We keep getting asked by school and club robotics teams for a line follower kit that is quick enough to compete with. I'd like us to do one: a two-wheel robot that follows the line, measures how far each wheel has gone and notices an obstacle ahead. Figure on 200 kits a year. Parts plus our own shop time should stay near €90 a kit. Buyers build it with hand tools, program it with the Arduino tools they already know, and must be able to swap a dead part without buying half a robot.

The contest box is 250 x 250 mm, and I want it under 300 g. It should hold 4 m/s on a straight and pull away at 3 m/s². The line is 19 mm wide, and it mustn't lose it when the line is 35 mm off centre. Distance steps of 30 mm or finer are enough. It should see a light-coloured box 500 mm ahead. Keep 2.5 mm clear under the body for board joints, and let it drive from the flat onto a 20 degree ramp. Kids will drop things on it and run it under chairs, so anything that stands up must take a 30 N knock from the front. The clubs own chargers for 11.1 V three-cell lithium packs with the usual XH balance plug, so stay with that supply. I want 0.4 hours of running on a charge at an average of 8 W, in contest runs of a few minutes each.

We have the usual small workshop: lathe, mill, laser, printers, a casting and moulding bench, and a soldering corner. Sheet metal, injection moulding, circuit boards, castings and catalogue electronics come from the suppliers everyone in this trade uses.

The designer's answer:

**What the track asks of the wheels**

I budget 245 g. Adding up the pieces, with the prints only partly filled, gives nearer 258 g, so I calculate with 0.26 kg. Pulling away at 3 m/s² takes 0.26 x 3 = 0.78 N. Holding a 20 degree slope takes 0.26 x 9.81 x sin 20° = 0.87 N. On a 29 mm tyre the slope is the harder case, at 0.87 x 14.5 / 2 = 6.3 mN m a wheel.

At 4 m/s the wheel turns at 2,630 rpm. A gearmotor with a free speed of 3,000 rpm at 12 V reaches only 2,775 rpm on 11.1 V, which leaves almost no torque. I choose 4,000 rpm with 8 mN m rated and 31 mN m stalled. On 11.1 V it still has about 8 mN m at 4 m/s.

**Two wheels behind, a long nose ahead**

A steered front wheel would need a servo, a linkage and a third axle. Two motors on one axis steer by their difference in speed, with nothing added.

The floor sensors sit 171 mm ahead of the axle. At 4 m/s they see a bend 43 ms before the wheels reach it; an 80 mm nose would give 20 ms. The nose rolls on two 9.5 mm ball casters, 92 mm apart, beside the sensor board. They hold its height close to where it reads and leave the middle free for its plug.

Heavy parts belong near the axle. The battery's middle is 3 mm ahead of it, and I estimate that about four fifths of the weight rests on the tyres. They should slip at about 14 mN m each, above the rated torque.

**A printed frame**

The carrier board could be the whole chassis. It would then need separate motor brackets, and a broken nose would cost the buyer the electronics. Injection moulding would suit the shape, but a mould costing thousands of euros, spread over 200 kits, eats much of the €90. So the chassis, bridge and sensor ring are printed in a toughened PLA.

The chassis is a 3 mm plate, printed on its flat underside so that the nose bends along its layers. A rim 3.5 mm wide rises to 5.6 mm along the wedge. The 30 N knock lands on the obstacle sensor, 39.5 mm up. Just behind its foot the moment is 30 x 37.4 = 1,120 N mm. With a second moment of 173 mm⁴ and 3.5 mm to the rim's top, that is 23 MPa, about half of the 45 MPa I allow as strength.

**Motors held by one plate**

The motor cans have flats 12 mm apart. Each lies in an open pocket, and one 3.6 mm bridge closes both pockets and carries the electronics. The bridge seats on the housings, 0.2 mm clear of the cans. A 1.5 mm rubber pad in a 1 mm recess is squeezed to 1.2 mm and presses each can down with an estimated 80 N. At the flat's edge, 4.9 mm out, that resists about 390 N mm against a stall torque of 31 N mm. A lug in the pocket stops the can moving outward.

The bridge also takes the push when the controller goes into its sockets: 30 pins at 1.5 N, or 45 N. The worst place is the 7.3 mm strip ahead of each window. The push lands 6.5 mm ahead of that strip's middle, so the strip carries about 30 N, more than its side's half. That is 30 x 17.5 = 525 N mm, or about 33 MPa of the same 45. The sum leaves out the strip's sharp corner and the partial fill, so the corner needs a radius and the strip a solid fill.

**A wheel that swallows its gearhead**

With the encoder's target as well as the tyre outboard of the 13 mm gearhead, the robot would be up to 243 mm wide, nearly filling the box. Instead the hub's sleeve covers the gearhead, and the width is 217 mm. The sleeve's bare outside is the encoder's target.

The hub is turned from 6061-T6, since the 3 mm bore must run true with the tyre seat. An M4 set screw bears on the shaft's flat. The wheel has no bearing of its own and hangs on the gearhead's bush, with the tyre's middle 13.5 mm beyond the bush's mouth. A 20 N push there bends the 3 mm shaft to about 100 MPa, which steel carries. The bush's load rating must still come from its maker.

The tyre is moulded silicone of 30 Shore A, stretched on by 2 mm so that it stays down at speed. Two black PET bands on each sleeve give four edges a turn.

**Battery and electronics**

Three 18650 cells weigh about 140 g and would take the robot past 350 g. A 400 mAh flat pack weighs 38 g and holds 4.4 Wh. It hangs under the bridge in an opening of the plate, held by a hook-and-loop strap, and drops out from below.

A 50 x 50 mm carrier board takes a Nano-type controller and driver modules in sockets. These are catalogue parts, cheap at this volume and replaceable without the rest. One TB6612 module carries 1.2 A a channel and the motor stalls at 1.5 A, so two are stacked in parallel for 2.4 A. The slide switch works through a transistor, not in the model yet, and carries no motor current.

The 5 V comes from a switching regulator in a closed plastic case. At 0.13 A a linear one would lose (11.1 - 0.3 - 5) x 0.13 = 0.75 W, most of it in a bare tab that children would touch. At about 85% efficiency this one loses 0.1 W. Its body reaches 6.5 mm inward from its pins, so the battery's header stands 9.3 mm from them, which leaves 0.5 mm between the two.

The outer of eight line channels at 9.525 mm pitch sits 33.3 mm off centre and still sees the edge of a 19 mm line centred at 42 mm. With six channels the line is lost at 33 mm. Spacers of 3 mm bring the array down to 3.8 mm above the floor. The obstacle sensor is a stock M18 infrared switch.

**Leads for first-time builders**

The eleven-wire ribbon runs along the nose under a tie and between the ring's legs. Motor leads loop down behind the beam. Every plug is keyed, and the motor plugs have a 3.0 mm pitch. The three sensor headers share one pin order, so swapping them does no harm.

**Building and servicing it**

Inserts and ring go on the chassis first, then motors, bridge, battery and strap. Hubs follow with their bands on and set screws started, then tyres, encoders, casters and array. The carrier board, its modules, the obstacle sensor and the plugs come last. To free a wheel, roll the tyre off and loosen the screw beneath it.

**Check against the brief**

- **Box, 250 x 250 mm:** met, 217 mm wide and about 210 mm long over the lead loops.
- **Mass, 300 g:** met by addition, about 258 g.
- **Speed, 4 m/s:** met by calculation. Even at the 9.7 V cut-off each motor has about 4.6 mN m left. Together that pushes with 0.63 N, a quarter of the weight and far above rolling drag.
- **Pull-away, 3 m/s²:** met by calculation, about 4 m/s² at rated torque.
- **Line 35 mm off centre:** met, 42 mm.
- **Distance steps, 30 mm:** met. The longest is 26 mm, on the stretched tyre.
- **Box seen at 500 mm:** to be tested. These switches are rated to about 800 mm on light surfaces.
- **Clearance, 2.5 mm:** met, 3.0 mm under the casters' holders, 3.8 mm under the array and 3.9 mm under the strap.
- **Onto a 20 degree ramp:** met; the tail clears 24 degrees.
- **Knock, 30 N:** met by calculation for the plate behind the obstacle sensor's mount. The two leg screws each pull 30 x 34.5 / (2 x 3.5) = 148 N, and their hold in the print has to be worked out. To be tested for the modules and plugs that stand on the carrier board, and for the ribbon's plug at the nose.
- **11.1 V supply and charger:** met, a three-cell pack with a four-way XH plug.
- **Running, 0.4 h at 8 W:** met by energy, 3.2 of 4.4 Wh.
- **Hand tools, Arduino, swappable parts:** met. The motors' leads are soldered, so the workshop does all the soldering and melts in the inserts, on spare parts too, and the buyer needs no iron; this adds some shop time to each kit.
- **€90:** not costed. Printing, stock modules and one plate for three jobs serve it, but parts and shop time must be priced before release.

These weak spots remain:

- At rated torque for a whole charge the motors may reach about 70 °C, too hot for PLA, so runs must stay short. How short has to be worked out; if a few minutes is too long, chassis and bridge need a more heat-resistant plastic.
- A sharp crest above about 9 degrees grounds the sensor ring's screw heads, 6.7 mm up near the middle of a 166 mm wheelbase. I need to hear from you whether the 20 degree ramp ends in one; if so, the nose must arch higher there.
- From 4 m/s it needs over a metre to stop, more than the obstacle sensor sees. It needs a longer-sighted sensor, or a lower speed limit where boxes may stand.
- A full-voltage start on a grippy track can lift the nose, so the software limits starts to 18 mN m a wheel.
- The switching regulator costs more than a linear one, and its effect on the line readings has to be tested.

design.py (build123d, millimetres) builds the pieces and their assembly, and ends with product, the parts list, where each made piece names the folder of its shop programs. Its other words: bodies: what moves as one, the first standing still; joins: how the copies of a body hold; joints: a tree, each at 0 in the pose drawn; holds_by: the pair that keeps a setting, or hand, or load; stops: copies that meet at the end of a range; rolls: how it runs on the floor; cables: drawn only; order: each copy with the way it comes from, and how far; show: about six seconds of the product at work; along: threaded on before the wire is fixed; in_place: wound, tied or threaded where it sits; yearly: how many are made in a year; spec: the ratings, loads, sizes and flows of such a product; drives: what moves each axis. Part 1 of 2:

FILE: design.py
"""Two-wheel line follower with wheel encoders, a floor sensor array and an obstacle sensor."""

import math

from build123d import *

# Chassis sizes: x along the axle (the robot's left is +x), the nose toward -y, z from the flat underside.

# Chassis
PLATE_T = 3
BEAM_L, BEAM_W = 138, 27.5
HOUSING_L = 20
WAIST_X, WAIST_Y = 14.5, -48.5
NOSE_W = 20
RIM_W, RIM_H = 3.5, 5.6
FOOT_L, RAMP_L = 13, 3
BAR_L, BAR_FRONT, BAR_REAR = 110, -175, -155.5
BAR_STEP, BAR_STEP_X = 3.5, 26
BAR_FRONT_CHAMFER, BAR_REAR_CHAMFER = 5, 3
SLOT_L, SLOT_W, SLOT_Y = 29, 4.4, -164.2
LEAD_IN = 0.5
M2_CLEAR = 2.4
SCREW_D, SCREW_PILOT, SCREW_CLEAR = 2.6, 2.1, 3
COVER_SCREW_X, COVER_SCREW_Y = 59, 11
SCREW_L, PILOT_DEPTH = 12, 9.5
BOARD_SCREW_D, BOARD_SCREW_L = 2.5, 5
INSERT_HOLE, INSERT_L, INSERT_DEPTH, INSERT_LEAD_IN = 3.5, 4, 4.6, 0.3  # the M2.5 insert's stated hole, 0.4 under its 3.9 knurl
PEG_X, PEG_D, PEG_H, PEG_SLOT, PRINT_PLAY = 65, 3, 2, 1, 0.4
POST_W, POST_H = 7, 16
HEEL_L, HEEL_H = 5.5, 4.4  # the posts' feet are cut back to clear a ramp of 24 degrees

# Gearmotor, 16 mm: flat-sided 050 can, round spur gearhead, 3 mm shaft with a flat
CAN_D, CAN_FLATS, CAN_L, CAN_PLAY = 15.5, 12, 27, 0.2
CAN_NOTCH_AT, CAN_NOTCH_L, CAN_NOTCH_W, CAN_NOTCH_DEPTH = 6, 2.4, 4, 1  # in each flat, where the magnets' stop is lanced; from the end cap
GEARHEAD_D, GEARHEAD_L, BUSH_D, BUSH_L, BUSH_SEAT = 16, 13, 6, 1.5, 3
SHAFT_D, SHAFT_PLAY, SHAFT_FLAT, SHAFT_END, SHAFT_ROOT, SHAFT_CHAMFER = 3, 0.02, 1, 24.5, 8, 0.6
TAG_Y, TAG_L, TAG_T = 5, 3, 0.4
AXLE_Z = 8.6

# Bridge
CAN_GAP = 0.2  # the bridge seats on the housings' walls, clear of the cans
BRIDGE_Z, BRIDGE_T = AXLE_Z + CAN_FLATS / 2 + CAN_GAP, 3.6
BRIDGE_TOP = BRIDGE_Z + BRIDGE_T
HOUSING_H = BRIDGE_Z
PAD_L, PAD_W, PAD_T, PAD_SEAT, PAD_ROOM = 15, 5, 1.5, 1, 1  # squeezed by a fifth, each pad presses its motor down with about 80 N
WINDOW_X, WINDOW_Y, WINDOW_L, WINDOW_W = 28.5, 0.5, 12.5, 14
TAB_L, TAB_FRONT, SHOULDER_L, NOTCH_Y, NOTCH_W, NOTCH_DEPTH = 60, -25, 63, -19, 1.6, 1.2
BOSS_D, BOSS_H = 7, 2

# Sensor ring and obstacle sensor (M18 x 1)
RING_Y, RING_Z, RING_D, RING_BORE, RING_T = -76, 39.5, 25, 18.4, 7
LEG_W = 5.5
LEG_SEAT = 0.6  # the legs are let into their feet and screwed from below
BARREL_D, BARREL_REAR, BARREL_FRONT, LENS_CAP_D, LENS_CAP_L = 18, 16.5, 25, 16.6, 3.5
BARREL_PITCH, THREAD_DEPTH, NECK_D, NECK_L = 1, 0.12, 17.2, 3
SENSOR_NUT_D, SENSOR_NUT_AF, SENSOR_NUT_FLANGE, SENSOR_NUT_H = 22, 20, 3, 6

# Wheel; the hub's lengths run outward from the end of its sleeve
HUB_GAP, HUB_L = 1, 38.5
SLEEVE_D, SLEEVE_L = 20.5, 16
FLANGE_D, FLANGE_T, SEAT_D = 25, 1, 21
RECESS_D, HUB_CHAMFER = 16.5, 0.3
SLEEVE_BORE, WEB_FROM, WEB_TO = 17.2, 14.5, 25
BORE_FLOOR, PILOT_D, REAM_SHORT = SHAFT_END - HUB_GAP, 2.8, 0.5  # the shaft's end seats on the bore's floor, which sets the running gap
SET_D, SET_CORE, SET_L, SET_AT, SET_TAP_DEPTH = 4, 3.3, 8, 20, 12.5
TYRE_D, TYRE_W, TYRE_EDGE = 29, 20, 0.6
TYRE_STRETCH = 2
BAND_T, BAND_W, BAND_ARC, BAND_ANGLE, BAND_COUNT = 0.2, 15.4, 100, 56, 2
TYRE_AT = SLEEVE_L + FLANGE_T

# Casters (3/8 inch ball) and line array (eight channels at 3/8 inch)
CASTER_X, CASTER_Y, CASTER_TURN, CASTER_HOLES, CASTER_H = 46, -166, 45, 13.5, 10.2
BALL_D, CUP_D, CUP_H = 9.5, 11.8, 7
CASTER_BASE_T, CASTER_SCREW_L = 1.2, 10
ARRAY_L, ARRAY_W, ARRAY_Y, ARRAY_BACK, ARRAY_HOLES, ARRAY_PLUG_X = 75, 13, -164, 2.3, 67, -3
CHANNELS, CHANNEL_PITCH, CHANNEL_Y = 8, 9.525, -7
SPACER_D, SPACER_H, ARRAY_SCREW_L = 4, 3, 14

# Boards, headers and plugs on the 2.54 grid
PCB_T, GRID, PIN, PIN_HOLE = 1.6, 2.54, 0.64, 1
STRIP_H, PIN_UP, PIN_TAIL = 2.5, 6, 2.6
CONTACT, PLUG_NOSE = PIN - 0.04, 0.8  # a sprung contact, closed, and the wall ahead of it
SOCKET_H, LOW_SOCKET_H, PLUG_H, SHORT_PLUG_H, CAVITY, CAVITY_DEPTH = 8.5, 7.1, 14, 12, 1.8, 2
ROWS = 6 * GRID
NANO_L, NANO_W, NANO_PINS = 43.2, 17.8, 15
DRIVER_L, DRIVER_W, DRIVER_PINS, DRIVER_GAP = 20.5, 18.8, 8, 2  # the narrow module, with its pin rows at its edges
RIBBON_WAYS, ENCODER_WAYS = 11, 4
SHROUD_T, SHROUD_H, PLUG_PLAY = 0.7, 9, 0.1
KEY_W, KEY_OUT = 1.2, 2  # a plug's rib, which runs in a slot of its header
RCY_W, RCY_T, RCY_BEVEL = 6, 3, 0.8  # the pack's plug, keyed by two bevelled edges
MOTOR_PITCH, SILO, MOTOR_PLUG_W, MOTOR_PLUG_T, EAR_W, EAR_H = 3, 2.4, 5.8, 3, 6.8, 1.5

# Encoder module, from its mounting hole
ENCODER_X, ENCODER_Y, ENCODER_Z = 55, 19.5, 12.5
ENCODER_L, ENCODER_W, ENCODER_HOLE, ENCODER_HEAD_X, ENCODER_HEADER_X = 31, 14, 7, 20.8, -2.7

# Carrier board; places on it are from its middle
BOARD_L, BOARD_X, BOARD_Y, BOARD_Z = 50, 2.5, -10, BRIDGE_TOP + BOSS_H
BOARD_SCREWS = [(x, y) for x in (-12.5, 11.5) for y in (-6.6, 10.5)]
BOARD_SCREW_HOLE = 2.8
NANO_AT, DRIVER_AT = (-3.7, -6.6), (-13.5, 12)
HEADERS = {  # x, y, turn, ways
    "line": (-9.2, -19.3, 0, RIBBON_WAYS),
    "right encoder": (10.5, -19.3, 0, 3),
    "obstacle": (20, -19.3, 0, 3),
    "left encoder": (20.7, 3.9, 0, 3),
    "step-up": (-0.8, 17.5, 90, 3),
    "right motor": (-19.4, 23.3, 0, 2),
    "left motor": (-12.4, 23.3, 0, 2),
    "battery": (13.5, 18.5, 90, 2),
}
SENSOR_INLETS, MOTOR_OUTLETS = ("left encoder", "right encoder", "obstacle"), ("left motor", "right motor")
REGULATOR_AT, CAPACITOR_AT, BUTTON_AT, SWITCH_AT = (22.8, 19.3), (21, 9.4), (5, 16), (-21.8, -6.6)
BUTTON_H = 9.5  # the plunger stands 1 over the jumper, so that a fingertip reaches it beside the pack's plug
BUTTON_LEGS = [(x, y) for x in (-3.25, 3.25) for y in (-2.25, 2.25)]
SWITCH_L, SWITCH_W, SWITCH_PITCH, SWITCH_TRAVEL, LEVER_W = 11.6, 5.5, 3, 3, 3

# Battery and ties. The pack hangs under the bridge, in an opening of the plate, and goes in from below.
BATTERY_L, BATTERY_W, BATTERY_T, BATTERY_EDGE, BATTERY_Y = 54, 26, 15, 1.5, -3  # 21 cm3 for 4.4 Wh
BATTERY_Z, BATTERY_FRONT, BATTERY_REAR = BRIDGE_Z - BATTERY_T, BATTERY_Y - BATTERY_W / 2, BATTERY_Y + BATTERY_W / 2
BAY_PLAY, THUMB_W = 0.5, 40
STOP_L, STOP_T, STOP_H, GUARD_FRONT, GUARD_H = 20, 2, 8, -7, 10
PACK_LEADS_Y, PACK_LEADS_PITCH, LEAD_WAY_W, LEAD_WAY_DEPTH = -0.5, 3, 7, 3
STRAP_W, STRAP_T, STRAP_LAP, STRAP_PLAY = 10, 0.8, 22, 1
BALANCE_W, BALANCE_GRIP, BALANCE_T, BALANCE_H, BALANCE_Z, BALANCE_PITCH, BALANCE_WAYS = 10.7, 12.3, 4.1, 7.5, 8, 2.5, 4
TIE_W, TIE_T, TIE_Y, TIE_RISE = 2.5, 0.9, -137, 6.5
BUNDLE_AT, BUNDLE_TILT, BUNDLE_D = (17, -56, 22), 45, 6

# The casters lift the nose: the chassis is turned about the axle until the balls touch the floor.
BALL_Z = BALL_D / 2 - CASTER_H
NOSE_UP = math.degrees(math.atan2(AXLE_Z - BALL_Z, -CASTER_Y) - math.asin((TYRE_D - BALL_D) / 2 / math.hypot(CASTER_Y, AXLE_Z - BALL_Z)))

UP = (Align.CENTER, Align.CENTER, Align.MIN)
DOWN = (Align.CENTER, Align.CENTER, Align.MAX)
SIDES = (1, -1)


def row(ways, pitch=GRID):
    return [(k - (ways - 1) / 2) * pitch for k in range(ways)]


def header_pins(name):
    x, y, turn, ways = HEADERS[name]
    return [(x, y + s) if turn else (x + s, y) for s in row(ways, MOTOR_PITCH if name in MOTOR_OUTLETS else GRID)]


def module_pins(middle, ways):
    return [(middle[0] + s, middle[1] + side * ROWS / 2) for side in SIDES for s in row(ways)]


COVER_SCREWS = [(s * COVER_SCREW_X, t * COVER_SCREW_Y) for s in SIDES for t in SIDES]
PADS = [(s * (BEAM_L - HOUSING_L) / 2, 0) for s in SIDES]
PEGS = [(s * PEG_X, -COVER_SCREW_Y) for s in SIDES]
CASTER_SCREWS = [(s * (CASTER_X + r * math.cos(math.radians(CASTER_TURN))), CASTER_Y + r * math.sin(math.radians(CASTER_TURN))) for s in SIDES for r in row(2, CASTER_HOLES)]
ARRAY_SCREWS = [(s * ARRAY_HOLES / 2, ARRAY_Y) for s in SIDES]
LEG_X = (NOSE_W - LEG_W) / 2
RING_SCREWS = [(s * LEG_X, RING_Y) for s in SIDES]
REGULATOR_PINS = [(REGULATOR_AT[0], REGULATOR_AT[1] + s) for s in row(3)]
CAPACITOR_PINS = [(CAPACITOR_AT[0] + s, CAPACITOR_AT[1]) for s in row(2)]
BUTTON_PINS = [(BUTTON_AT[0] + x, BUTTON_AT[1] + y) for x, y in BUTTON_LEGS]
SWITCH_PINS = [(SWITCH_AT[0], SWITCH_AT[1] + s) for s in row(3, SWITCH_PITCH)]


# ---- Made pieces ----


def insert_hole():
    """The hole for a heat-set insert, with its lead-in; the mouth lies at z = 0."""
    with BuildPart() as hole:
        Cylinder(INSERT_HOLE / 2, INSERT_DEPTH, align=DOWN)
        Cone(INSERT_HOLE / 2, INSERT_HOLE / 2 + INSERT_LEAD_IN, INSERT_LEAD_IN, align=DOWN)
    return hole.part


def make_chassis():
    end, inner, edge, nose, bar = BEAM_L / 2, BEAM_L / 2 - HOUSING_L, BEAM_W / 2, NOSE_W / 2, BAR_L / 2
    foot_rear, foot_front = RING_Y + FOOT_L / 2, RING_Y - FOOT_L / 2
    bay_side, bay_front, bay_rear = BATTERY_L / 2 + BAY_PLAY, BATTERY_FRONT - STRAP_T - BAY_PLAY, BATTERY_REAR + BAY_PLAY
    insert_seat = insert_hole()
    with BuildPart() as chassis:
        # Base plate: beam, wedge, nose and crossbar
        with BuildSketch():
            Polygon(
                (0, edge), (0, BAR_FRONT), (bar - BAR_FRONT_CHAMFER, BAR_FRONT), (bar, BAR_FRONT + BAR_FRONT_CHAMFER),
                (bar, BAR_REAR - BAR_REAR_CHAMFER), (bar - BAR_REAR_CHAMFER, BAR_REAR), (BAR_STEP_X + BAR_STEP, BAR_REAR),
                (BAR_STEP_X, BAR_REAR + BAR_STEP), (nose, BAR_REAR + BAR_STEP), (nose, RING_Y), (WAIST_X, WAIST_Y),
                (inner, -edge), (end, -edge), (end, edge), align=None,
            )
        extrude(amount=PLATE_T)
        # Rim along the wedge, ending in the ring's foot and a ramp
        slant = RIM_W * math.sqrt(2)
        with BuildSketch():
            Polygon((inner, -edge), (inner, slant - edge), (WAIST_X - RIM_W, WAIST_Y + slant - RIM_W), (nose - RIM_W, RING_Y), (nose, RING_Y), (WAIST_X, WAIST_Y), align=None)
        extrude(amount=RIM_H)
        with BuildSketch(Plane.YZ.offset(nose - LEG_W)):
            Polygon((foot_rear, PLATE_T), (foot_rear, RIM_H), (foot_front, RIM_H), (foot_front - RAMP_L, PLATE_T), align=None)
        extrude(amount=LEG_W)
        with Locations((*RING_SCREWS[0], RIM_H)):
            Box(NOSE_W, RING_T + PRINT_PLAY, LEG_SEAT, align=DOWN, mode=Mode.SUBTRACT)
            Cylinder(SCREW_CLEAR / 2, RIM_H, align=DOWN, mode=Mode.SUBTRACT)
        # Motor housing; the bridge seats on its walls
        pocket, floor = (CAN_D + CAN_PLAY) / 2, AXLE_Z - CAN_FLATS / 2
        with Locations((end - HOUSING_L / 2, 0)):
            Box(HOUSING_L, BEAM_W, HOUSING_H, align=UP)
        with BuildSketch(Plane.YZ.offset(end)):
            with Locations((0, AXLE_Z)):
                Circle(pocket)
            Polygon(
                (pocket, AXLE_Z), (pocket, HOUSING_H - LEAD_IN), (pocket + LEAD_IN, HOUSING_H),
                (-pocket - LEAD_IN, HOUSING_H), (-pocket, HOUSING_H - LEAD_IN), (-pocket, AXLE_Z), align=None,
            )
            with Locations((0, floor)):
                Rectangle(BEAM_W, HOUSING_H, align=(Align.CENTER, Align.MIN), mode=Mode.INTERSECT)
        extrude(amount=-CAN_L - LEAD_IN, mode=Mode.SUBTRACT)
        # A lug stands in the can's notch, so that the motor cannot walk outward
        with Locations((end - CAN_L + CAN_NOTCH_AT, 0, floor)):
            Box(CAN_NOTCH_L - PRINT_PLAY, CAN_NOTCH_W - PRINT_PLAY, CAN_NOTCH_DEPTH - CAN_GAP, align=UP)
        with Locations((*PEGS[0], HOUSING_H)):
            Cylinder(PEG_D / 2, PEG_H, align=UP)
        chamfer(chassis.edges().group_by(Axis.Z)[-1], LEAD_IN)
        # Post for the encoder module: a ledge keeps the module level, and the top clears the bridge's edge
        ledge, back = ENCODER_Z - ENCODER_W / 2 - PRINT_PLAY / 2, edge + PRINT_PLAY
        with BuildSketch(Plane.YZ.offset(ENCODER_X)):
            Polygon(
                (edge, 0), (ENCODER_Y + PCB_T - HEEL_L, 0), (ENCODER_Y + PCB_T, HEEL_H), (ENCODER_Y + PCB_T, ledge), (ENCODER_Y, ledge), (ENCODER_Y, POST_H),
                (back + LEAD_IN, POST_H), (back, POST_H - LEAD_IN), (back, HOUSING_H), (edge, HOUSING_H), align=None,
            )
        extrude(amount=POST_W / 2, both=True)
        with Locations(Plane((ENCODER_X, ENCODER_Y, ENCODER_Z), z_dir=(0, 1, 0))):
            add(insert_seat, mode=Mode.SUBTRACT)
        # Battery bay: a guard keeps the pack off the motor's tags, and turns in behind it as its rear stop
        with BuildSketch():
            Polygon((THUMB_W / 2, bay_rear), (bay_side, bay_rear), (bay_side, GUARD_FRONT), (bay_side + STOP_T, GUARD_FRONT), (bay_side + STOP_T, edge), (THUMB_W / 2, edge), align=None)
        extrude(amount=GUARD_H)
        # The opening for the pack, with its lead-in, is open to the rear for a thumb and the strap
        with BuildSketch():
            Polygon((0, bay_front), (bay_side, bay_front), (bay_side, bay_rear), (THUMB_W / 2, bay_rear), (THUMB_W / 2, edge), (0, edge), align=None)
        extrude(amount=PLATE_T, mode=Mode.SUBTRACT)
        mouth = [e for e in chassis.edges().group_by(Axis.Z)[0] if 0 < e.center().X < bay_side + 0.1 and bay_front - 0.1 < e.center().Y < bay_rear + 0.1]
        chamfer(mouth, LEAD_IN)
        mirror(about=Plane.YZ)
        with Locations(*[(x, y, HOUSING_H) for x, y in COVER_SCREWS]):
            Cylinder(SCREW_PILOT / 2, PILOT_DEPTH, align=DOWN, mode=Mode.SUBTRACT)
        # A way through the plate and the left guard, with its lead-in, lets the pack's main leads pass as it goes in and out
        with Locations((bay_side, PACK_LEADS_Y)):
            Box(2 * LEAD_WAY_DEPTH, LEAD_WAY_W, GUARD_H, align=UP, mode=Mode.SUBTRACT)
        with BuildSketch():
            with Locations((bay_side, PACK_LEADS_Y)):
                Rectangle(2 * (LEAD_WAY_DEPTH + LEAD_IN), LEAD_WAY_W + 2 * LEAD_IN)
        extrude(amount=LEAD_IN, taper=45, mode=Mode.SUBTRACT)
        # Front stop for the pack
        with Locations((0, bay_front - STOP_T / 2, PLATE_T)):
            Box(STOP_L, STOP_T, STOP_H - PLATE_T, align=UP)
        # Crossbar: screw holes, and the slot for the array's plug, whose rib passes only at the keyway in its rear edge
        with BuildSketch():
            with Locations(*CASTER_SCREWS, *ARRAY_SCREWS):
                Circle(M2_CLEAR / 2)
            with Locations((ARRAY_PLUG_X, SLOT_Y)):
                Rectangle(SLOT_L, SLOT_W)
            with Locations((ARRAY_PLUG_X, ARRAY_Y)):
                Rectangle(KEY_W + 2 * PRINT_PLAY, GRID / 2 + KEY_OUT + PRINT_PLAY, align=(Align.CENTER, Align.MIN))
        extrude(amount=PLATE_T, mode=Mode.SUBTRACT)
    return chassis.part


def make_bridge():
    """Both motor covers and the board's deck, as one plate."""
    front = (Align.CENTER, Align.MAX)
    insert_seat = insert_hole()
    with BuildPart() as bridge:
        with BuildSketch():
            Rectangle(BEAM_L, BEAM_W)
            Rectangle(SHOULDER_L, -NOTCH_Y - NOTCH_W / 2, align=front)
            Rectangle(TAB_L, -TAB_FRONT, align=front)
            with Locations(*[(s * TAB_L / 2, NOTCH_Y) for s in SIDES]):
                Rectangle(2 * NOTCH_DEPTH, NOTCH_W, mode=Mode.SUBTRACT)
            with Locations(*[(s * WINDOW_X, WINDOW_Y) for s in SIDES]):
                Rectangle(WINDOW_L, WINDOW_W, mode=Mode.SUBTRACT)
            with Locations(*COVER_SCREWS):
                Circle(SCREW_CLEAR / 2, mode=Mode.SUBTRACT)
            with Locations((0, BATTERY_FRONT)):
                Rectangle(STRAP_W + STRAP_PLAY, STRAP_T + STRAP_PLAY, align=front, mode=Mode.SUBTRACT)  # for the pack's strap
        extrude(amount=BRIDGE_T)
        # Seats for the motors' pads, with room for the rubber to bulge
        with Locations(*PADS):
            Box(PAD_L + 2 * PAD_ROOM, PAD_W + 2 * PAD_ROOM, PAD_SEAT, align=UP, mode=Mode.SUBTRACT)
        # Bosses for the inserts; the holes are blind, so that no screw reaches the battery
        with Locations(*[(BOARD_X + x, BOARD_Y + y, BRIDGE_T + BOSS_H) for x, y in BOARD_SCREWS]):
            Cylinder(BOSS_D / 2, BOSS_H, align=DOWN)
            add(insert_seat, mode=Mode.SUBTRACT)
        # One peg locates the bridge; the other stands in a slot and only clocks it
        with BuildSketch():
            with Locations(PEGS[0]):
                Circle((PEG_D + PRINT_PLAY) / 2)
            with Locations(PEGS[1]):
                SlotCenterToCenter(PEG_SLOT, PEG_D + PRINT_PLAY)
        extrude(amount=PEG_H + PRINT_PLAY, mode=Mode.SUBTRACT)
    return bridge.part


def make_sensor_ring():
    """Lies on its rear face, as it is printed; the legs point to -y."""
    leg = RING_Z - RIM_H + LEG_SEAT
    hang = (Align.CENTER, Align.MAX)
    with BuildPart() as ring:
        with BuildSketch():
            Circle(RING_D / 2)
            with Locations(*[(s * LEG_X, 0) for s in SIDES]):
                Rectangle(LEG_W, leg, align=hang)
            Circle(RING_BORE / 2, mode=Mode.SUBTRACT)
        extrude(amount=RING_T)
        chamfer([e for e in ring.edges().filter_by(GeomType.CIRCLE) if e.radius < RING_BORE / 2 + 0.1], LEAD_IN)
        with Locations(*[Plane((s * LEG_X, -leg, RING_T / 2), z_dir=(0, 1, 0)) for s in SIDES]):
            Cylinder(SCREW_PILOT / 2, PILOT_DEPTH, align=UP, mode=Mode.SUBTRACT)
    return ring.part


def make_hub():
    """Axis along z; the sleeve covers the gearhead, the web has a blind bore, reamed 3 H7, for the motor's shaft."""
    tyre_end, reamed = TYRE_AT + TYRE_W, BORE_FLOOR - REAM_SHORT
    with BuildPart() as hub:
        with BuildSketch(Plane.XZ) as section:
            Polygon(
                (SLEEVE_BORE / 2, 0), (SLEEVE_D / 2, 0), (SLEEVE_D / 2, SLEEVE_L), (FLANGE_D / 2, SLEEVE_L), (FLANGE_D / 2, TYRE_AT),
                (SEAT_D / 2, TYRE_AT), (SEAT_D / 2, tyre_end), (FLANGE_D / 2, tyre_end), (FLANGE_D / 2, HUB_L), (RECESS_D / 2, HUB_L),
                (RECESS_D / 2, WEB_TO), (0, WEB_TO), (0, BORE_FLOOR), (PILOT_D / 2, BORE_FLOOR), (PILOT_D / 2, reamed),
                (SHAFT_D / 2, reamed), (SHAFT_D / 2, WEB_FROM), (SLEEVE_BORE / 2, WEB_FROM), align=None,
            )
            ends = [v for v in section.vertices() if v.Y < 0.01 or v.Y > HUB_L - 0.01]
            mouth = section.vertices().sort_by_distance((SHAFT_D / 2, WEB_FROM))[0]
            chamfer([*ends, mouth], HUB_CHAMFER)
        revolve(axis=Axis.Z)
        # Set screw's hole: drilled through, tapped past the bore
        with Locations(Plane((SEAT_D / 2, 0, SET_AT), z_dir=(1, 0, 0))):
            Cylinder(SET_CORE / 2, SEAT_D, align=DOWN, mode=Mode.SUBTRACT)
            Cylinder(SET_D / 2, SET_TAP_DEPTH, align=DOWN, mode=Mode.SUBTRACT)
    return hub.part


def make_tyre():
    """Moulded smaller than its seat: at 30 Shore A it presses with 39 kPa, three times what 4000 rpm takes away."""
    # Drawn as moulded; on its seat the tread grows by about 1.3 in diameter
    with BuildPart() as tyre:
        Cylinder(TYRE_D / 2, TYRE_W, align=UP)
        fillet(tyre.edges().filter_by(GeomType.CIRCLE), TYRE_EDGE)
        Cylinder((SEAT_D - TYRE_STRETCH) / 2, TYRE_W, align=UP, mode=Mode.SUBTRACT)
    return tyre.part


def make_encoder_band():
    """Matt black film on the sleeve, the encoder's target; it runs from +x toward +y."""
    with BuildPart() as band:
        with BuildSketch(Plane.XZ):
            with Locations((SLEEVE_D / 2, 0)):
                Rectangle(BAND_T, BAND_W, align=(Align.MIN, Align.MIN))
        revolve(axis=Axis.Z, revolution_arc=BAND_ARC)
    return band.part


def make_carrier_board():
    pins = [p for name in HEADERS for p in header_pins(name)]
    pins += module_pins(NANO_AT, NANO_PINS) + module_pins(DRIVER_AT, DRIVER_PINS) + REGULATOR_PINS + CAPACITOR_PINS + BUTTON_PINS + SWITCH_PINS
    with BuildPart() as board:
        with BuildSketch():
            Rectangle(BOARD_L, BOARD_L)
            with Locations(*BOARD_SCREWS):
                Circle(BOARD_SCREW_HOLE / 2, mode=Mode.SUBTRACT)
            with Locations(*pins):
                Circle(PIN_HOLE / 2, mode=Mode.SUBTRACT)
        extrude(amount=PCB_T)
    return board.part


# ---- Bought: drive. Axis along z from the gearhead's shoulder; the can's flats face x ----


def make_motor():
    with BuildPart() as motor:
        with BuildSketch():
            Circle(CAN_D / 2)
            Rectangle(CAN_FLATS, CAN_D, mode=Mode.INTERSECT)
        extrude(amount=-CAN_L)
        with Locations(*[(s * CAN_FLATS / 2, 0, CAN_NOTCH_AT - CAN_L) for s in SIDES]):
            Box(2 * CAN_NOTCH_DEPTH, CAN_NOTCH_W, CAN_NOTCH_L, mode=Mode.SUBTRACT)
        with Locations((0, 0, -CAN_L)):
            Cylinder(2.5, 0.8, align=DOWN)  # rear bush
            with Locations(*[(0, s * TAG_Y) for s in SIDES]):
                Box(2, TAG_T, TAG_L, align=DOWN)
    return motor.part


def make_gearhead():
    with BuildPart() as gearhead:
        Cylinder(GEARHEAD_D / 2, GEARHEAD_L, align=UP)
        chamfer(gearhead.edges().group_by(Axis.Z)[-1], 0.3)
        with Locations((0, 0, SHAFT_ROOT)):
            Cylinder(SHAFT_D / 2 + SHAFT_PLAY, GEARHEAD_L, align=UP, mode=Mode.SUBTRACT)
        with Locations((0, 0, GEARHEAD_L)):
            Cylinder(BUSH_D / 2, BUSH_SEAT, align=DOWN, mode=Mode.SUBTRACT)
    return gearhead.part


def make_output_bush():
    """The gearhead's sintered bush, on which the wheel hangs."""
    with BuildPart() as bush:
        with Locations((0, 0, GEARHEAD_L - BUSH_SEAT)):
            Cylinder(BUSH_D / 2, BUSH_SEAT + BUSH_L, align=UP)
            Cylinder(SHAFT_D / 2 + SHAFT_PLAY, BUSH_SEAT + BUSH_L, align=UP, mode=Mode.SUBTRACT)
    return bush.part


def make_motor_shaft():
    with BuildPart() as shaft:
        with Locations((0, 0, SHAFT_ROOT)):
            Cylinder((SHAFT_D - SHAFT_PLAY) / 2, SHAFT_END - SHAFT_ROOT, align=UP)
        chamfer(shaft.edges().group_by(Axis.Z)[-1], SHAFT_CHAMFER)
        with Locations((SHAFT_FLAT, 0, SHAFT_END)):
            Box(SHAFT_D, SHAFT_D, 8, align=(Align.MIN, Align.CENTER, Align.MAX), mode=Mode.SUBTRACT)
    return shaft.part


def make_motor_capacitor():
    with BuildPart() as capacitor:
        Cylinder(2, 1.6)
        Cylinder(0.3, 2 * TAG_Y - TAG_T, rotation=(90, 0, 0))
    return capacitor.part


def make_motor_pad():
    """Drawn at its free thickness, hanging from the floor of its seat."""
    with BuildPart() as pad:
        Box(PAD_L, PAD_W, PAD_T, align=DOWN)
    return pad.part


def make_caster_holder():
    with BuildPart() as holder:
        with BuildSketch():
            Circle(CUP_D / 2)
            SlotCenterToCenter(CASTER_HOLES, 4.8)
        extrude(amount=-CASTER_BASE_T)
        Cylinder(CUP_D / 2, CUP_H, align=DOWN)
        with Locations((0, 0, BALL_Z)):
            Sphere(BALL_D / 2 + 0.04, mode=Mode.SUBTRACT)
        with GridLocations(CASTER_HOLES, 0, 2, 1):
            Cylinder(M2_CLEAR / 2, CUP_H, align=DOWN, mode=Mode.SUBTRACT)
            with Locations((0, 0, -CASTER_BASE_T)):
                Cylinder(2.2, CUP_H, align=DOWN, mode=Mode.SUBTRACT)
    return holder.part


def make_caster_ball():
    with BuildPart() as ball:
        Sphere(BALL_D / 2)
    return ball.part


# ---- Bought: sensors ----


def make_array_board():
    with BuildPart() as board:
        with BuildSketch():
            with Locations((0, ARRAY_BACK - ARRAY_W / 2)):
                RectangleRounded(ARRAY_L, ARRAY_W, 0.8)
            with GridLocations(ARRAY_HOLES, 0, 2, 1):
                Circle(1.1, mode=Mode.SUBTRACT)
            with Locations(*[(ARRAY_PLUG_X + s, 0) for s in row(RIBBON_WAYS)]):
                Circle(PIN_HOLE / 2, mode=Mode.SUBTRACT)
        extrude(amount=-PCB_T)
    return board.part


def make_array_sensor():
    with BuildPart() as sensor:
        Box(2.9, 3.6, 1.9, align=DOWN)
        with Locations(*[(0, s * 0.85, -1.9) for s in SIDES]):
            Box(1.8, 1.1, 0.4, mode=Mode.SUBTRACT)  # emitter and receiver windows
    return sensor.part


def make_array_spacer():
    with BuildPart() as spacer:
        Cylinder(SPACER_D / 2, SPACER_H, align=DOWN)
        Hole(1.1)
    return spacer.part


def make_encoder_board():
    """Its face toward the housing lies at z = 0; the head looks to -z."""
    with BuildPart() as board:
        with BuildSketch():
            with Locations((ENCODER_L / 2 - ENCODER_HOLE, 0)):
                Rectangle(ENCODER_L, ENCODER_W)
            Circle(SCREW_CLEAR / 2, mode=Mode.SUBTRACT)
        extrude(amount=PCB_T)
        with Locations((8.5, 3.8, PCB_T)):
            Box(4.9, 3.9, 1.5, align=UP)  # comparator
        # Solder joints of the header and the trimmer
        with Locations(*[(-5.5, y) for y in row(ENCODER_WAYS)], (6, -3.5), (10.5, -2.2), (10.5, -4.8)):
            Cone(0.3, 0.8, 0.7, align=DOWN)
    return board.part


def make_encoder_head():
    with BuildPart() as head:
        with Locations((0, 0, -2.4)):
            Box(5.8, 10.2, 5.2, align=DOWN)
        chamfer(head.edges().filter_by(Axis.Z).group_by(Axis.Y)[0], 1)
        with GridLocations(GRID, 5.5, 2, 2):
            Box(0.5, 0.5, 2.4, align=DOWN)  # leads
        with Locations(*[(0, s * 2.3, -7.6) for s in SIDES]):
            Cylinder(1.8, 1.6, align=UP, mode=Mode.SUBTRACT)
            with Locations((0, 0, 1.6)):
                Sphere(1.4)  # emitter and receiver lenses
    return head.part


def make_encoder_trimmer():
    with BuildPart() as trimmer:
        Box(6.8, 7, 4.8, align=UP)
        with GridLocations(0, 7, 1, 2):
            Box(0.8, 0.8, 4.8, align=UP, mode=Mode.SUBTRACT)  # grooves in its sides
        with Locations((0, 0, 4.8)):
            Cylinder(1.6, 0.3, align=DOWN, mode=Mode.SUBTRACT)
            Box(2.6, 0.6, 1.2, align=DOWN, mode=Mode.SUBTRACT)
    return trimmer.part


def make_sensor_barrel():
    """Axis along z from the ring's middle; it looks to +z."""
    # The turns of the M18 x 1 thread are drawn as shallow rings
    crest, turns = BARREL_D / 2, int((BARREL_REAR + BARREL_FRONT - NECK_L) / BARREL_PITCH)
    with BuildPart() as barrel:
        with BuildSketch(Plane.XZ):
            Polygon(
                (0, -BARREL_REAR), (crest - LEAD_IN, -BARREL_REAR), (crest, LEAD_IN - BARREL_REAR), (crest, BARREL_FRONT - NECK_L),
                (NECK_D / 2, BARREL_FRONT - NECK_L + LEAD_IN), (NECK_D / 2, BARREL_FRONT), (0, BARREL_FRONT), align=None,
            )
            with Locations(*[(crest, k * BARREL_PITCH - BARREL_REAR) for k in range(1, turns + 1)]):
                Polygon((0, -BARREL_PITCH / 2), (0, BARREL_PITCH / 2), (-THREAD_DEPTH, 0), align=None, mode=Mode.SUBTRACT)
        revolve(axis=Axis.Z)
        with Locations((0, 0, -BARREL_REAR)):
            Cylinder(2.6, 1.5, align=DOWN)  # lead's gland
            with PolarLocations(5.5, 1, 125):
                Cylinder(1.5, 0.6, align=UP, mode=Mode.SUBTRACT)  # range trimmer, reached over the ribbon
                Box(2.6, 0.6, 1.4, align=UP, mode=Mode.SUBTRACT)
    return barrel.part


def make_sensor_lens():
    with BuildPart() as lens:
        Cylinder(LENS_CAP_D / 2, LENS_CAP_L, align=UP)
        with Locations((0, 0, LENS_CAP_L)):
            Cylinder(LENS_CAP_D / 2 - 1, 1.6, align=DOWN, mode=Mode.SUBTRACT)
            with GridLocations(7, 0, 2, 1):
                Cylinder(3.2, 3.2, align=DOWN, mode=Mode.SUBTRACT)
                with Locations((0, 0, -3.2)):
                    Cone(3, 1, 1, align=UP)
    return lens.part


def make_sensor_nut():
    with BuildPart() as nut:
        with BuildSketch():
            RegularPolygon(SENSOR_NUT_AF / 2, 6, major_radius=False)
            Circle(SENSOR_NUT_D / 2 - 0.3, mode=Mode.INTERSECT)
        extrude(amount=SENSOR_NUT_H)
        Cylinder(SENSOR_NUT_D / 2, SENSOR_NUT_FLANGE, align=UP)
        with PolarLocations(SENSOR_NUT_D / 2, 36):
            Box(0.4, 0.6, SENSOR_NUT_FLANGE, align=UP, mode=Mode.SUBTRACT)  # grip
        Hole(BARREL_D / 2)
    return nut.part


# ---- Bought: modules and board parts ----


def module_board(length, width, ways, chips):
    """chips: x, y and turn of each small part."""
    with BuildPart() as board:
        with BuildSketch():
            Rectangle(length, width)
            with GridLocations(GRID, ROWS, ways, 2):
                Circle(PIN_HOLE / 2, mode=Mode.SUBTRACT)
        extrude(amount=PCB_T)
        with Locations(*[Pos(x, y, PCB_T) * Rot(0, 0, turn) for x, y, turn in chips]):
            Box(1, 1.8, 0.6, align=UP)
    return board.part


def make_controller_board():
    return module_board(NANO_L, NANO_W, NANO_PINS, [(8, -2, 0), (8, 2, 0), (-1.5, 4.5, 45), *[(12, y, 0) for y in row(4, 2.4)]])


def make_driver_board():
    return module_board(DRIVER_L, DRIVER_W, DRIVER_PINS, [(4.5, 3.5, 0), (4.5, -2.5, 0)])


def chip(length, width, height, legs, pitch, turns):
    with BuildPart() as package:
        Box(length, width, height, align=UP)
        for turn in turns:
            with Locations(Rot(0, 0, turn)):
                with GridLocations(pitch, 0, legs, 1):
                    Box(pitch / 2, width + 2, height / 2, align=UP)
    return package.part


def make_controller_chip():
    return chip(7, 7, 1.1, 8, 0.8, (0, 90))  # TQFP-32


def make_driver_chip():
    return chip(8, 5.6, 1.5, 12, 0.65, (0,))  # SSOP-24


def make_driver_capacitor():
    with BuildPart() as capacitor:
        Box(3, 4, 1.9, align=UP)
        chamfer(capacitor.edges().group_by(Axis.Z)[-1], 0.2)
    return capacitor.part


def make_usb_socket():
    """Mini USB B, mouth 6.9 x 3.1 toward -x."""
    with BuildPart() as socket:
        Box(8.6, 7.5, 3.9, align=UP)
        with Locations(*[(x, s * 4.4) for x in (-1.6, 3.2) for s in SIDES]):
            Box(1.8, 1.4, 0.6, align=UP)  # soldered feet
        with Locations((-1.3, 0, 0.4)):
            Box(6, 6.9, 3.1, align=UP, mode=Mode.SUBTRACT)
        with Locations((-0.8, 0, 1.8)):
            Box(5, 4.8, 1, align=UP)
        with Locations(*[(-1.2, s * 1.5, 3.5) for s in SIDES]):
            Box(4.2, 0.5, 0.4, align=UP, mode=Mode.SUBTRACT)
    return socket.part


def make_reset_button():
    with BuildPart() as button:
        Box(3.6, 6, 1.8, align=UP)
        Box(1.5, 2.8, 2.5, align=UP)
    return button.part


def pin_strip(ways, tail=PIN_TAIL):
    with BuildPart() as strip:
        Box(ways * GRID, GRID, STRIP_H, align=UP)
        with Locations((0, 0, -tail)):
            with GridLocations(GRID, 0, ways, 1):
                Box(PIN, PIN, tail + STRIP_H + PIN_UP, align=UP)
    return strip.part


def pin_body(ways, rows):
    with BuildPart() as body:
        Box(ways * GRID, rows * GRID, STRIP_H, align=UP)
        with GridLocations(GRID, GRID, ways, rows):
            Box(PIN, PIN, STRIP_H, align=UP, mode=Mode.SUBTRACT)
    return body.part


def square_pin(tail):
    with BuildPart() as pin:
        with Locations((0, 0, -tail)):
            Box(PIN, PIN, tail + STRIP_H + PIN_UP, align=UP)
        chamfer(pin.edges().group_by(Axis.Z)[-1], 0.15)
    return pin.part


def keyed_header(ways, key_side):
    """Shrouded pins; the slot for the plug's rib lies toward +y or -y."""
    length, width = ways * GRID + 2 * PLUG_PLAY, GRID + 2 * PLUG_PLAY
    with BuildPart() as header:
        Box(length + 2 * SHROUD_T, width + 2 * SHROUD_T, SHROUD_H, align=UP)
        with Locations((0, 0, STRIP_H)):
            Box(length, width, SHROUD_H, align=UP, mode=Mode.SUBTRACT)
        chamfer(header.faces().sort_by(Axis.Z)[-1].inner_wires()[0].edges(), 0.3)
        with Locations((0, key_side * width / 2, STRIP_H)):
            Box(KEY_W + 2 * PLUG_PLAY, width, SHROUD_H, align=UP, mode=Mode.SUBTRACT)
        with Locations((0, 0, -PIN_TAIL)):
            with GridLocations(GRID, 0, ways, 1):
                Box(PIN, PIN, PIN_TAIL + STRIP_H + PIN_UP, align=UP)
    return header.part


def rcy_outline(grow):
    """The section of the pack's plug; its bevelled edges lie toward -y."""
    with BuildSketch() as outline:
        Rectangle(RCY_W + 2 * grow, RCY_T + 2 * grow)
        chamfer(outline.vertices().group_by(Axis.Y)[0], RCY_BEVEL)
    return outline.sketch


def make_power_header():
    """A wall behind the pins fits the plug's bevelled edges, and stops a plug that is turned round."""
    room, wall = rcy_outline(PLUG_PLAY), PLUG_PLAY + SHROUD_T
    with BuildPart() as header:
        with Locations((0, RCY_BEVEL - RCY_T / 2)):
            Box(RCY_W + 2 * wall, RCY_BEVEL + wall, SHROUD_H, align=(Align.CENTER, Align.MAX, Align.MIN))
        with BuildSketch(Plane.XY.offset(STRIP_H)):
            add(room)
        extrude(amount=SHROUD_H, mode=Mode.SUBTRACT)
        Box(2 * GRID, GRID, STRIP_H, align=UP)
        with GridLocations(GRID, 0, 2, 1):
            Box(PIN, PIN, STRIP_H, align=UP, mode=Mode.SUBTRACT)
    return header.part


def make_motor_header():
    """Each pin stands sunk in a pocket of its own, which neither the pack's plug nor a sensor's can enter."""
    pocket = SILO + 2 * PLUG_PLAY
    with BuildPart() as header:
        Box(EAR_W, pocket + 2 * SHROUD_T, SHROUD_H, align=UP)
        with GridLocations(MOTOR_PITCH, 0, 2, 1):
            Box(PIN, PIN, STRIP_H, align=UP, mode=Mode.SUBTRACT)
            with Locations((0, 0, STRIP_H)):
                Box(pocket, pocket, SHROUD_H, align=UP, mode=Mode.SUBTRACT)
        with Locations((MOTOR_PITCH / 2, pocket / 2, STRIP_H)):
            Box(KEY_W + 2 * PLUG_PLAY, pocket, SHROUD_H, align=UP, mode=Mode.SUBTRACT)
    return header.part


def make_power_pin():
    return square_pin(PIN_TAIL)


def make_motor_pin():
    return square_pin(PIN_TAIL)


def make_programming_pin():
    return square_pin(0)


def make_sensor_header():
    return keyed_header(3, -1)


def make_line_header():
    return keyed_header(RIBBON_WAYS, 1)


def make_step_up_header():
    return pin_strip(3)


def make_array_header():
    return pin_strip(RIBBON_WAYS)


def make_encoder_header():
    """The last pin, the unused analogue output, is clipped off as the plug's key."""
    with BuildPart() as header:
        Box(ENCODER_WAYS * GRID, GRID, STRIP_H, align=UP)
        with Locations(*[(x, 0) for x in row(ENCODER_WAYS)[:-1]]):
            Box(PIN, PIN, STRIP_H + PIN_UP, align=UP)
    return header.part


def make_programming_header():
    return pin_body(3, 2)


def make_controller_pins():
    return pin_strip(NANO_PINS)


def make_driver_pins():
    return pin_strip(DRIVER_PINS, tail=PIN_TAIL + DRIVER_GAP + PCB_T)


def socket_strip(ways, height):
    with BuildPart() as socket:
        Box(ways * GRID, GRID, height, align=UP)
        with GridLocations(GRID, 0, ways, 1):
            Box(PIN, PIN, PIN_TAIL, align=DOWN)
            with Locations((0, 0, height)):
                Box(CONTACT, CONTACT, PIN_UP + 0.3, align=DOWN, mode=Mode.SUBTRACT)
    return socket.part


def make_controller_socket():
    return socket_strip(NANO_PINS, SOCKET_H)


def make_driver_socket():
    return socket_strip(DRIVER_PINS, LOW_SOCKET_H)


def plug(ways, height=PLUG_H, key_side=0):
    """Crimp housing: pins enter at z = 0, wires leave at the top, latch windows face -y. Its key is a rib toward +y or -y, or else a blanked last way."""
    places = row(ways)
    with BuildPart() as housing:
        Box(ways * GRID, GRID, height, align=UP)
        with Locations(*[(x, 0) for x in (places if key_side else places[:-1])]):
            Box(CONTACT, CONTACT, PIN_UP + 0.3, align=UP, mode=Mode.SUBTRACT)
            with Locations((0, 0, height)):
                Box(CAVITY, CAVITY, CAVITY_DEPTH, align=DOWN, mode=Mode.SUBTRACT)
            with Locations((0, -GRID / 2, height / 2)):
                Box(1.4, 0.8, 1.6, align=UP, mode=Mode.SUBTRACT)
        with Locations(*[(x, -GRID / 2, height) for x in row(ways - 1)]):
            Box(0.2, 0.3, height / 2, align=DOWN, mode=Mode.SUBTRACT)  # seams between the ways
        if key_side:
            with Locations((0, key_side * (GRID + KEY_OUT) / 2)):
                Box(KEY_W, KEY_OUT, SHROUD_H - STRIP_H, align=UP)
    return housing.part


def make_ribbon_plug():
    return plug(RIBBON_WAYS, key_side=1)


def make_sensor_plug():
    return plug(3, key_side=-1)


def make_encoder_plug():
    return plug(ENCODER_WAYS, SHORT_PLUG_H)


def make_power_plug():
    section = rcy_outline(0)
    with BuildPart() as housing:
        extrude(section, amount=PLUG_H)
        with GridLocations(GRID, 0, 2, 1):
            Box(PIN_HOLE, PIN_HOLE, PLUG_H, align=UP, mode=Mode.SUBTRACT)
            with Locations((0, 0, PLUG_NOSE)):
                Box(CAVITY, CAVITY, PLUG_H, align=UP, mode=Mode.SUBTRACT)
    return housing.part


def make_motor_plug():
    """Two silos, one with the rib, under a body with ears to pull on."""
    silo_h = SHROUD_H - STRIP_H
    with BuildPart() as housing:
        with Locations((0, 0, PLUG_H)):
            Box(MOTOR_PLUG_W, MOTOR_PLUG_T, PLUG_H - silo_h, align=DOWN)
            Box(EAR_W, MOTOR_PLUG_T, EAR_H, align=DOWN)
        with Locations((MOTOR_PITCH / 2, SILO / 2)):
            Box(KEY_W, KEY_OUT, silo_h, align=UP)
        with GridLocations(MOTOR_PITCH, 0, 2, 1):
            Box(SILO, SILO, silo_h, align=UP)
            Box(PIN_HOLE, PIN_HOLE, PLUG_H, align=UP, mode=Mode.SUBTRACT)
            with Locations((0, 0, PLUG_NOSE)):
                Box(CAVITY, CAVITY, PLUG_H, align=UP, mode=Mode.SUBTRACT)
    return housing.part


def crimp_contact():
    with BuildPart() as contact:
        with Locations((0, 0, PLUG_NOSE)):
            Box(CAVITY, CAVITY, PLUG_H - PLUG_NOSE - CAVITY_DEPTH, align=UP)
            Box(CONTACT, CONTACT, PIN_UP, align=UP, mode=Mode.SUBTRACT)
    return contact.part


def make_power_contact():
    return crimp_contact()


def make_motor_contact():
    return crimp_contact()


def make_jumper():
    with BuildPart() as jumper:
        Box(2 * GRID - 0.1, GRID, PIN_UP, align=UP)
        with GridLocations(GRID, 0, 2, 1):
            Box(CONTACT, CONTACT, PIN_UP, align=UP, mode=Mode.SUBTRACT)
    return jumper.part


def make_regulator():
    """Switching module in a closed case, on the three holes of a TO-220; its deeper side lies toward -x."""
    with BuildPart() as regulator:
        with Locations((2, 0)):
            Box(8.5, 11.6, 10.4, align=(Align.MAX, Align.CENTER, Align.MIN))
        chamfer(regulator.edges().group_by(Axis.Z)[-1], 0.3)
        with Locations(*[(0, s) for s in row(3)]):
            Box(0.5, 0.7, PIN_TAIL, align=DOWN)
    return regulator.part


def make_bulk_capacitor():
    with BuildPart() as capacitor:
        Cylinder(3.15, 7.7, align=UP)
        fillet(capacitor.edges().group_by(Axis.Z)[-1], 0.5)
        with GridLocations(GRID, 0, 2, 1):
            Cylinder(0.35, PIN_TAIL, align=DOWN)
    return capacitor.part


def make_start_button():
    with BuildPart() as button:
        Box(6, 6, 3.5, align=UP)
        Cylinder(1.75, BUTTON_H, align=UP)
        with Locations(*[(x, y, -PIN_TAIL) for x, y in BUTTON_LEGS]):
            Box(0.6, 0.7, PIN_TAIL + 2, align=UP)
    return button.part


def make_power_switch():
    with BuildPart() as switch:
        Box(SWITCH_W, SWITCH_L, SWITCH_W, align=UP)
        with Locations((-SWITCH_W / 2, 0, SWITCH_W / 2)):
            Box(4, LEVER_W + SWITCH_TRAVEL, LEVER_W + 0.1, mode=Mode.SUBTRACT)
        with GridLocations(0, SWITCH_PITCH, 1, 3):
            Box(PIN, PIN, PIN_TAIL, align=DOWN)
    return switch.part


def make_switch_lever():
    with BuildPart() as lever:
        with Locations((2 - SWITCH_W / 2 - 0.05, 0, SWITCH_W / 2)):
            Box(7.5, LEVER_W, LEVER_W, align=(Align.MAX, Align.CENTER, Align.CENTER))
        chamfer(lever.edges().group_by(Axis.X)[0], 0.3)
    return lever.part


def make_battery():
    with BuildPart() as battery:
        Box(BATTERY_L, BATTERY_W, BATTERY_T, align=UP)
        fillet(battery.edges(), BATTERY_EDGE)
    return battery.part


def make_battery_strap():
    """Hook-and-loop tie round the bridge, the pack and its balance plug; its ends overlap under the pack, 3.9 over the floor."""
    back, corner = BATTERY_REAR + BALANCE_T, BATTERY_EDGE / 2
    with BuildPart() as strap:
        with BuildSketch(Plane.YZ):
            inside = Polygon(
                (BATTERY_FRONT, BRIDGE_TOP), (BATTERY_FRONT, BATTERY_Z + corner), (BATTERY_FRONT + corner, BATTERY_Z), (BATTERY_REAR - corner, BATTERY_Z),
                (back, BALANCE_Z - BALANCE_W / 2), (back, BALANCE_Z + BALANCE_W / 2), (BEAM_W / 2, BRIDGE_TOP), align=None,
            )
            offset(amount=STRAP_T)
            add(inside, mode=Mode.SUBTRACT)
            with Locations((BATTERY_Y, BATTERY_Z)):
                Rectangle(STRAP_LAP, 2 * STRAP_T, align=(Align.CENTER, Align.MAX))
        extrude(amount=STRAP_W / 2, both=True)
    return strap.part


def make_balance_plug():
    """JST XH housing on the pack's charging lead: pins enter at z = 0, wires leave at the top."""
    with BuildPart() as housing:
        Box(BALANCE_W, BALANCE_T, BALANCE_H, align=UP)
        with Locations((0, 0, BALANCE_H)):
            Box(BALANCE_GRIP, BALANCE_T, 0.8, align=DOWN)  # grip
        with GridLocations(BALANCE_PITCH, 0, BALANCE_WAYS, 1):
            Box(PIN_HOLE, PIN_HOLE, BALANCE_H, align=UP, mode=Mode.SUBTRACT)
            with Locations((0, 0, BALANCE_H)):
                Box(CAVITY, CAVITY, CAVITY_DEPTH, align=DOWN, mode=Mode.SUBTRACT)
    return housing.part

def make_nose_tie():
    """Drawn round the nose and over the ribbon; its head lies at the left edge."""
    half = NOSE_W / 2
    with BuildPart() as tie:
        with BuildSketch(Plane.XZ):
            for grow, mode in ((TIE_T, Mode.ADD), (0, Mode.SUBTRACT)):
                with BuildLine():
                    Polyline((-half - grow, PLATE_T + grow / 2), (-half - grow, -grow), (half + grow, -grow), (half + grow, PLATE_T + grow / 2))
                    ThreePointArc((half + grow, PLATE_T + grow / 2), (0, PLATE_T + TIE_RISE + grow), (-half - grow, PLATE_T + grow / 2))
                make_face(mode=mode)
        extrude(amount=TIE_W / 2, both=True)
        with Locations((half + 2.2, 0, -TIE_T)):
            Box(4, 4.4, 3.8, align=UP)
    return tie.part


def make_bundle_tie():
    with BuildPart() as tie:
        Cylinder(BUNDLE_D / 2 + TIE_T, TIE_W)
        with Locations((BUNDLE_D / 2 + 2.2, 0)):
            Box(4, 3.8, 4.4)
        Hole(BUNDLE_D / 2)
    return tie.part


# ---- Bought: fasteners ----


def pan_screw(d, length, head_d, head_h, point):
    with BuildPart() as screw:
        Cylinder(head_d / 2, head_h, align=UP)
        fillet(screw.edges().group_by(Axis.Z)[-1], head_h / 2)
        Cylinder(d / 2, length - point, align=DOWN)
        with Locations((0, 0, point - length)):
            Cone(max(d / 2 - point / 2, 0.25), d / 2, point, align=DOWN)
        with Locations((0, 0, head_h)):
            for turn in (0, 90):
                Box(d, d / 4, head_h / 2, rotation=(0, 0, turn), align=DOWN, mode=Mode.SUBTRACT)
    return screw.part


def make_body_screw():
    return pan_screw(SCREW_D, SCREW_L, 5, 1.2, 1.2)


def make_board_screw():
    return pan_screw(BOARD_SCREW_D, BOARD_SCREW_L, 5, 2.1, 0.3)


def make_insert():
    # Drawn at the size of its hole: the knurl, which melts 0.2 into the wall all round, is left off
    with BuildPart() as insert:
        Cylinder(INSERT_HOLE / 2, INSERT_L, align=DOWN)
        Hole(BOARD_SCREW_D / 2)
    return insert.part


def make_array_screw():
    return pan_screw(2, ARRAY_SCREW_L, 4, 1.6, 0.25)


def make_caster_screw():
    with BuildPart() as screw:
        Cylinder(1.9, 2, align=UP)
        Cylinder(1, CASTER_SCREW_L, align=DOWN)
        chamfer(screw.edges().group_by(Axis.Z)[0], 0.25)
        with BuildSketch(Plane.XY.offset(2)):
            RegularPolygon(0.75, 6, major_radius=False)
        extrude(amount=-1.1, mode=Mode.SUBTRACT)
    return screw.part


def make_nut():
    with BuildPart() as nut:
        with BuildSketch():
            RegularPolygon(2, 6, major_radius=False)
            Circle(1, mode=Mode.SUBTRACT)
        extrude(amount=1.6)
    return nut.part


def make_set_screw():
    with BuildPart() as screw:
        Cylinder(SET_D / 2, SET_L, align=DOWN)
        chamfer(screw.edges().group_by(Axis.Z)[0], 0.45)
        with BuildSketch():
            RegularPolygon(1, 6, major_radius=False)
        extrude(amount=-2.5, mode=Mode.SUBTRACT)
    return screw.part


# ---- Places ----

FLIP = Rot(180, 0, 0)
BODY = Pos(0, 0, TYRE_D / 2) * Rot(-NOSE_UP, 0, 0) * Pos(0, 0, -AXLE_Z)
MOTORS = [BODY * Plane((s * BEAM_L / 2, 0, AXLE_Z), x_dir=(0, 0, 1), z_dir=(s, 0, 0)).location for s in SIDES]
HUBS = [m * Pos(0, 0, HUB_GAP) for m in MOTORS]
BANDS = [h * Rot(0, 0, s * (90 - BAND_ANGLE) - BAND_ARC / 2 + k * 360 / BAND_COUNT) * Pos(0, 0, SLEEVE_L - BAND_W - HUB_CHAMFER) for h, s in zip(HUBS, SIDES) for k in range(BAND_COUNT)]
CASTERS = [BODY * Pos(s * CASTER_X, CASTER_Y) * Rot(0, 0, s * CASTER_TURN) for s in SIDES]
ARRAY = BODY * Pos(0, ARRAY_Y, -SPACER_H)
ARRAY_PLUG = ARRAY * Pos(ARRAY_PLUG_X, 0, STRIP_H)
ENCODERS = [BODY * Plane((s * ENCODER_X, ENCODER_Y, ENCODER_Z), x_dir=(s, 0, 0), z_dir=(0, 1, 0)).location for s in SIDES]
ENCODER_HEADERS = [e * Plane((ENCODER_HEADER_X, 0, PCB_T + GRID / 2), x_dir=(0, 1, 0), z_dir=(-1, 0, 0)).location for e in ENCODERS]
ENCODER_PLUGS = [h * Pos(0, 0, STRIP_H) for h in ENCODER_HEADERS]
SENSOR = BODY * Pos(0, RING_Y, RING_Z) * Rot(90, 0, 0)
BOARD = BODY * Pos(BOARD_X, BOARD_Y, BOARD_Z)
DECK = BOARD * Pos(0, 0, PCB_T)
NANO = DECK * Pos(*NANO_AT, SOCKET_H + STRIP_H)
PROGRAMMING = NANO * Pos(19, 0, PCB_T) * Rot(0, 0, 90)
DRIVERS = [DECK * Pos(*DRIVER_AT, LOW_SOCKET_H + STRIP_H + k * (PCB_T + DRIVER_GAP)) for k in range(2)]
HEADER = {name: DECK * Pos(x, y) * Rot(0, 0, turn) for name, (x, y, turn, _) in HEADERS.items()}
PLUG = {name: place * Pos(0, 0, STRIP_H) for name, place in HEADER.items()}
SWITCH = DECK * Pos(*SWITCH_AT)
INSERTS = [BOARD * Pos(x, y) for x, y in BOARD_SCREWS] + ENCODERS
BATTERY = BODY * Pos(0, BATTERY_Y, BATTERY_Z)
BALANCE = BODY * Plane((STRAP_W / 2 + 1 - BALANCE_H, BATTERY_REAR + BALANCE_T / 2, BALANCE_Z), x_dir=(0, 0, 1), z_dir=(1, 0, 0)).location  # its grip stands beside the strap
BUNDLE = BODY * Pos(*BUNDLE_AT) * Rot(BUNDLE_TILT - 90, 0, 0) * Rot(0, 0, 20)


def at(place, x=0.0, y=0.0, z=0.0):
    return list((place * Pos(x, y, z)).position)


def way(place, x, y, z):
    return list(((place * Pos(x, y, z)).position - place.position).normalized())


# ---- Wiring. Points between the ends are in chassis sizes ----


def mouth(place, ways, k, height=PLUG_H, pitch=GRID):
    """Where wire k is crimped in a plug, and the way in which it leaves."""
    return at(place, row(ways, pitch)[k], 0, height - CAVITY_DEPTH), way(place, 0, 0, 1)


def wire(d, colour, start, points, end):
    lead = [Vector(*p) + Vector(*out) * CAVITY_DEPTH for p, out in (start, end)]
    path = [lead[0], *(Vector(*at(BODY, *p)) for p in points), lead[1]]
    between = [["frame", list(p), list(((p - a).normalized() + (b - p).normalized()).normalized())] for a, p, b in zip(path, path[1:], path[2:])]
    back = [-v for v in end[1]]
    return {"d": d, "finish": f"{colour} plastic", "through": [["frame", *start], ["frame", list(lead[0]), start[1]], *between, ["frame", list(lead[1]), back], ["frame", end[0], back]]}


def abreast(stations, k):
    """Wire k, counted from the middle, of a run given as (middle, step to the next wire, degrees that it cups at each wire)."""
    side, points = math.copysign(1, k), []
    for middle, step, *cup in stations:
        steps = [Vector(step).rotate(Axis.Y, -side * (j + 0.5) * sum(cup)) * side for j in range(abs(k))]
        points.append(tuple(sum(steps, Vector(middle))))
    return points


def tag(side, y):
    return at(BODY, side * (BEAM_L / 2 - CAN_L - TAG_L), y, AXLE_Z), way(BODY, -side, 0, 0)


BLACK, BROWN, RED, ORANGE, YELLOW, GREEN, BLUE = "#1a1a1a", "#6b3423", "#c8201e", "#ee7418", "#e8cc30", "#1e8c50", "#1f55a8"
RIBBON_COLOURS = [BLACK, "#ececec", "#a0a0a0", "#5b36a0", BLUE, GREEN, YELLOW, ORANGE, RED, BROWN, BLACK]
RIBBON = [
    ((-2.6, -158.5, 18.3), (2.2, 0, 0)), ((-1.6, -149, 12), (1.6, 0, 0)), ((0, TIE_Y, 5.8), (1.27, 0, 0)), ((0, -112, 6.1), (1.27, 0, 0), 6),
    ((0, -84, 6.6), (1.27, 0, 0), 20), ((0, -69, 7), (1.27, 0, 0), 20), ((0.5, -54, 12), (1.27, 0, 0), 10), ((0.8, -46.5, 25), (1.27, 0, 0)),
    ((0.5, -45, 38), (1.27, 0, 0)), ((-3, -37.5, 44.5), (1.7, 0, 0)),
]
LEFT_ENCODER_RUN = [((24.5, -2, 46.5), (1.4, 0, 0)), ((25, 8, 48), (1.3, 0, 0)), ((23.5, 20.5, 40), (1.3, 0, 0)), ((20.5, 29, 29), (1.3, 0, 0)), ((23, 29, 19.5), (0.9, 0, 0.9)), ((31, 23.5, 14.2), (0, 0, 1.8))]
RIGHT_ENCODER_RUN = [
    ((-31, 17, 11.8), (0, 0, 1.5)), ((-29.6, 7, 12.2), (0.9, 0, 0.9)), ((-30, -12, 10.5), (1, 0, 0.8)), ((-26, -22.5, 7), (0.9, 0.9, 0)), ((-13, -36, 5), (0.9, 0.9, 0)),
    ((-1, -54, 4), (0.9, 0.9, 0)), ((9, -64, 8), (0, 1.3, 0)), ((16, -62, 14.5), (-1, 0.6, 0)), ((17, -55.4, 21.4), (-1.3, 0, 0)), ((17, -45, 36), (-1.3, 0, 0)), ((15, -36, 45.5), (-1.7, 0, 0)),
]
SENSOR_RUN = [
    ((1, -49.5, 45), (1.3, 0, 0)), ((7, -48, 53.5), (1, 0, -0.8)), ((12, -60, 55), (1, 0, -0.8)), ((15, -76, 49.5), (0.9, 0.6, -0.7)), ((17.5, -82, 39), (0.5, 1.2, 0)),
    ((17.5, -78, 26), (1, 0.6, 0.6)), ((17.5, -66, 18.5), (1.3, 0, 0)), ((17, -56.7, 22.7), (1.3, 0, 0)), ((20.5, -47, 36.5), (1.3, 0, 0)),
]
SENSOR_CORES = [(BLUE, (21.5, -36, 44.5), 1), (BROWN, (23.8, -36, 44.5), 2), (BLACK, (22, -37, 48.5), 0)]  # colour, crest and way of the plug
BATTERY_ENDS = [(at(BODY, BATTERY_L / 2, PACK_LEADS_Y + y, GUARD_H + 2), way(BODY, 1, 0, 1)) for y in row(2, PACK_LEADS_PITCH)]
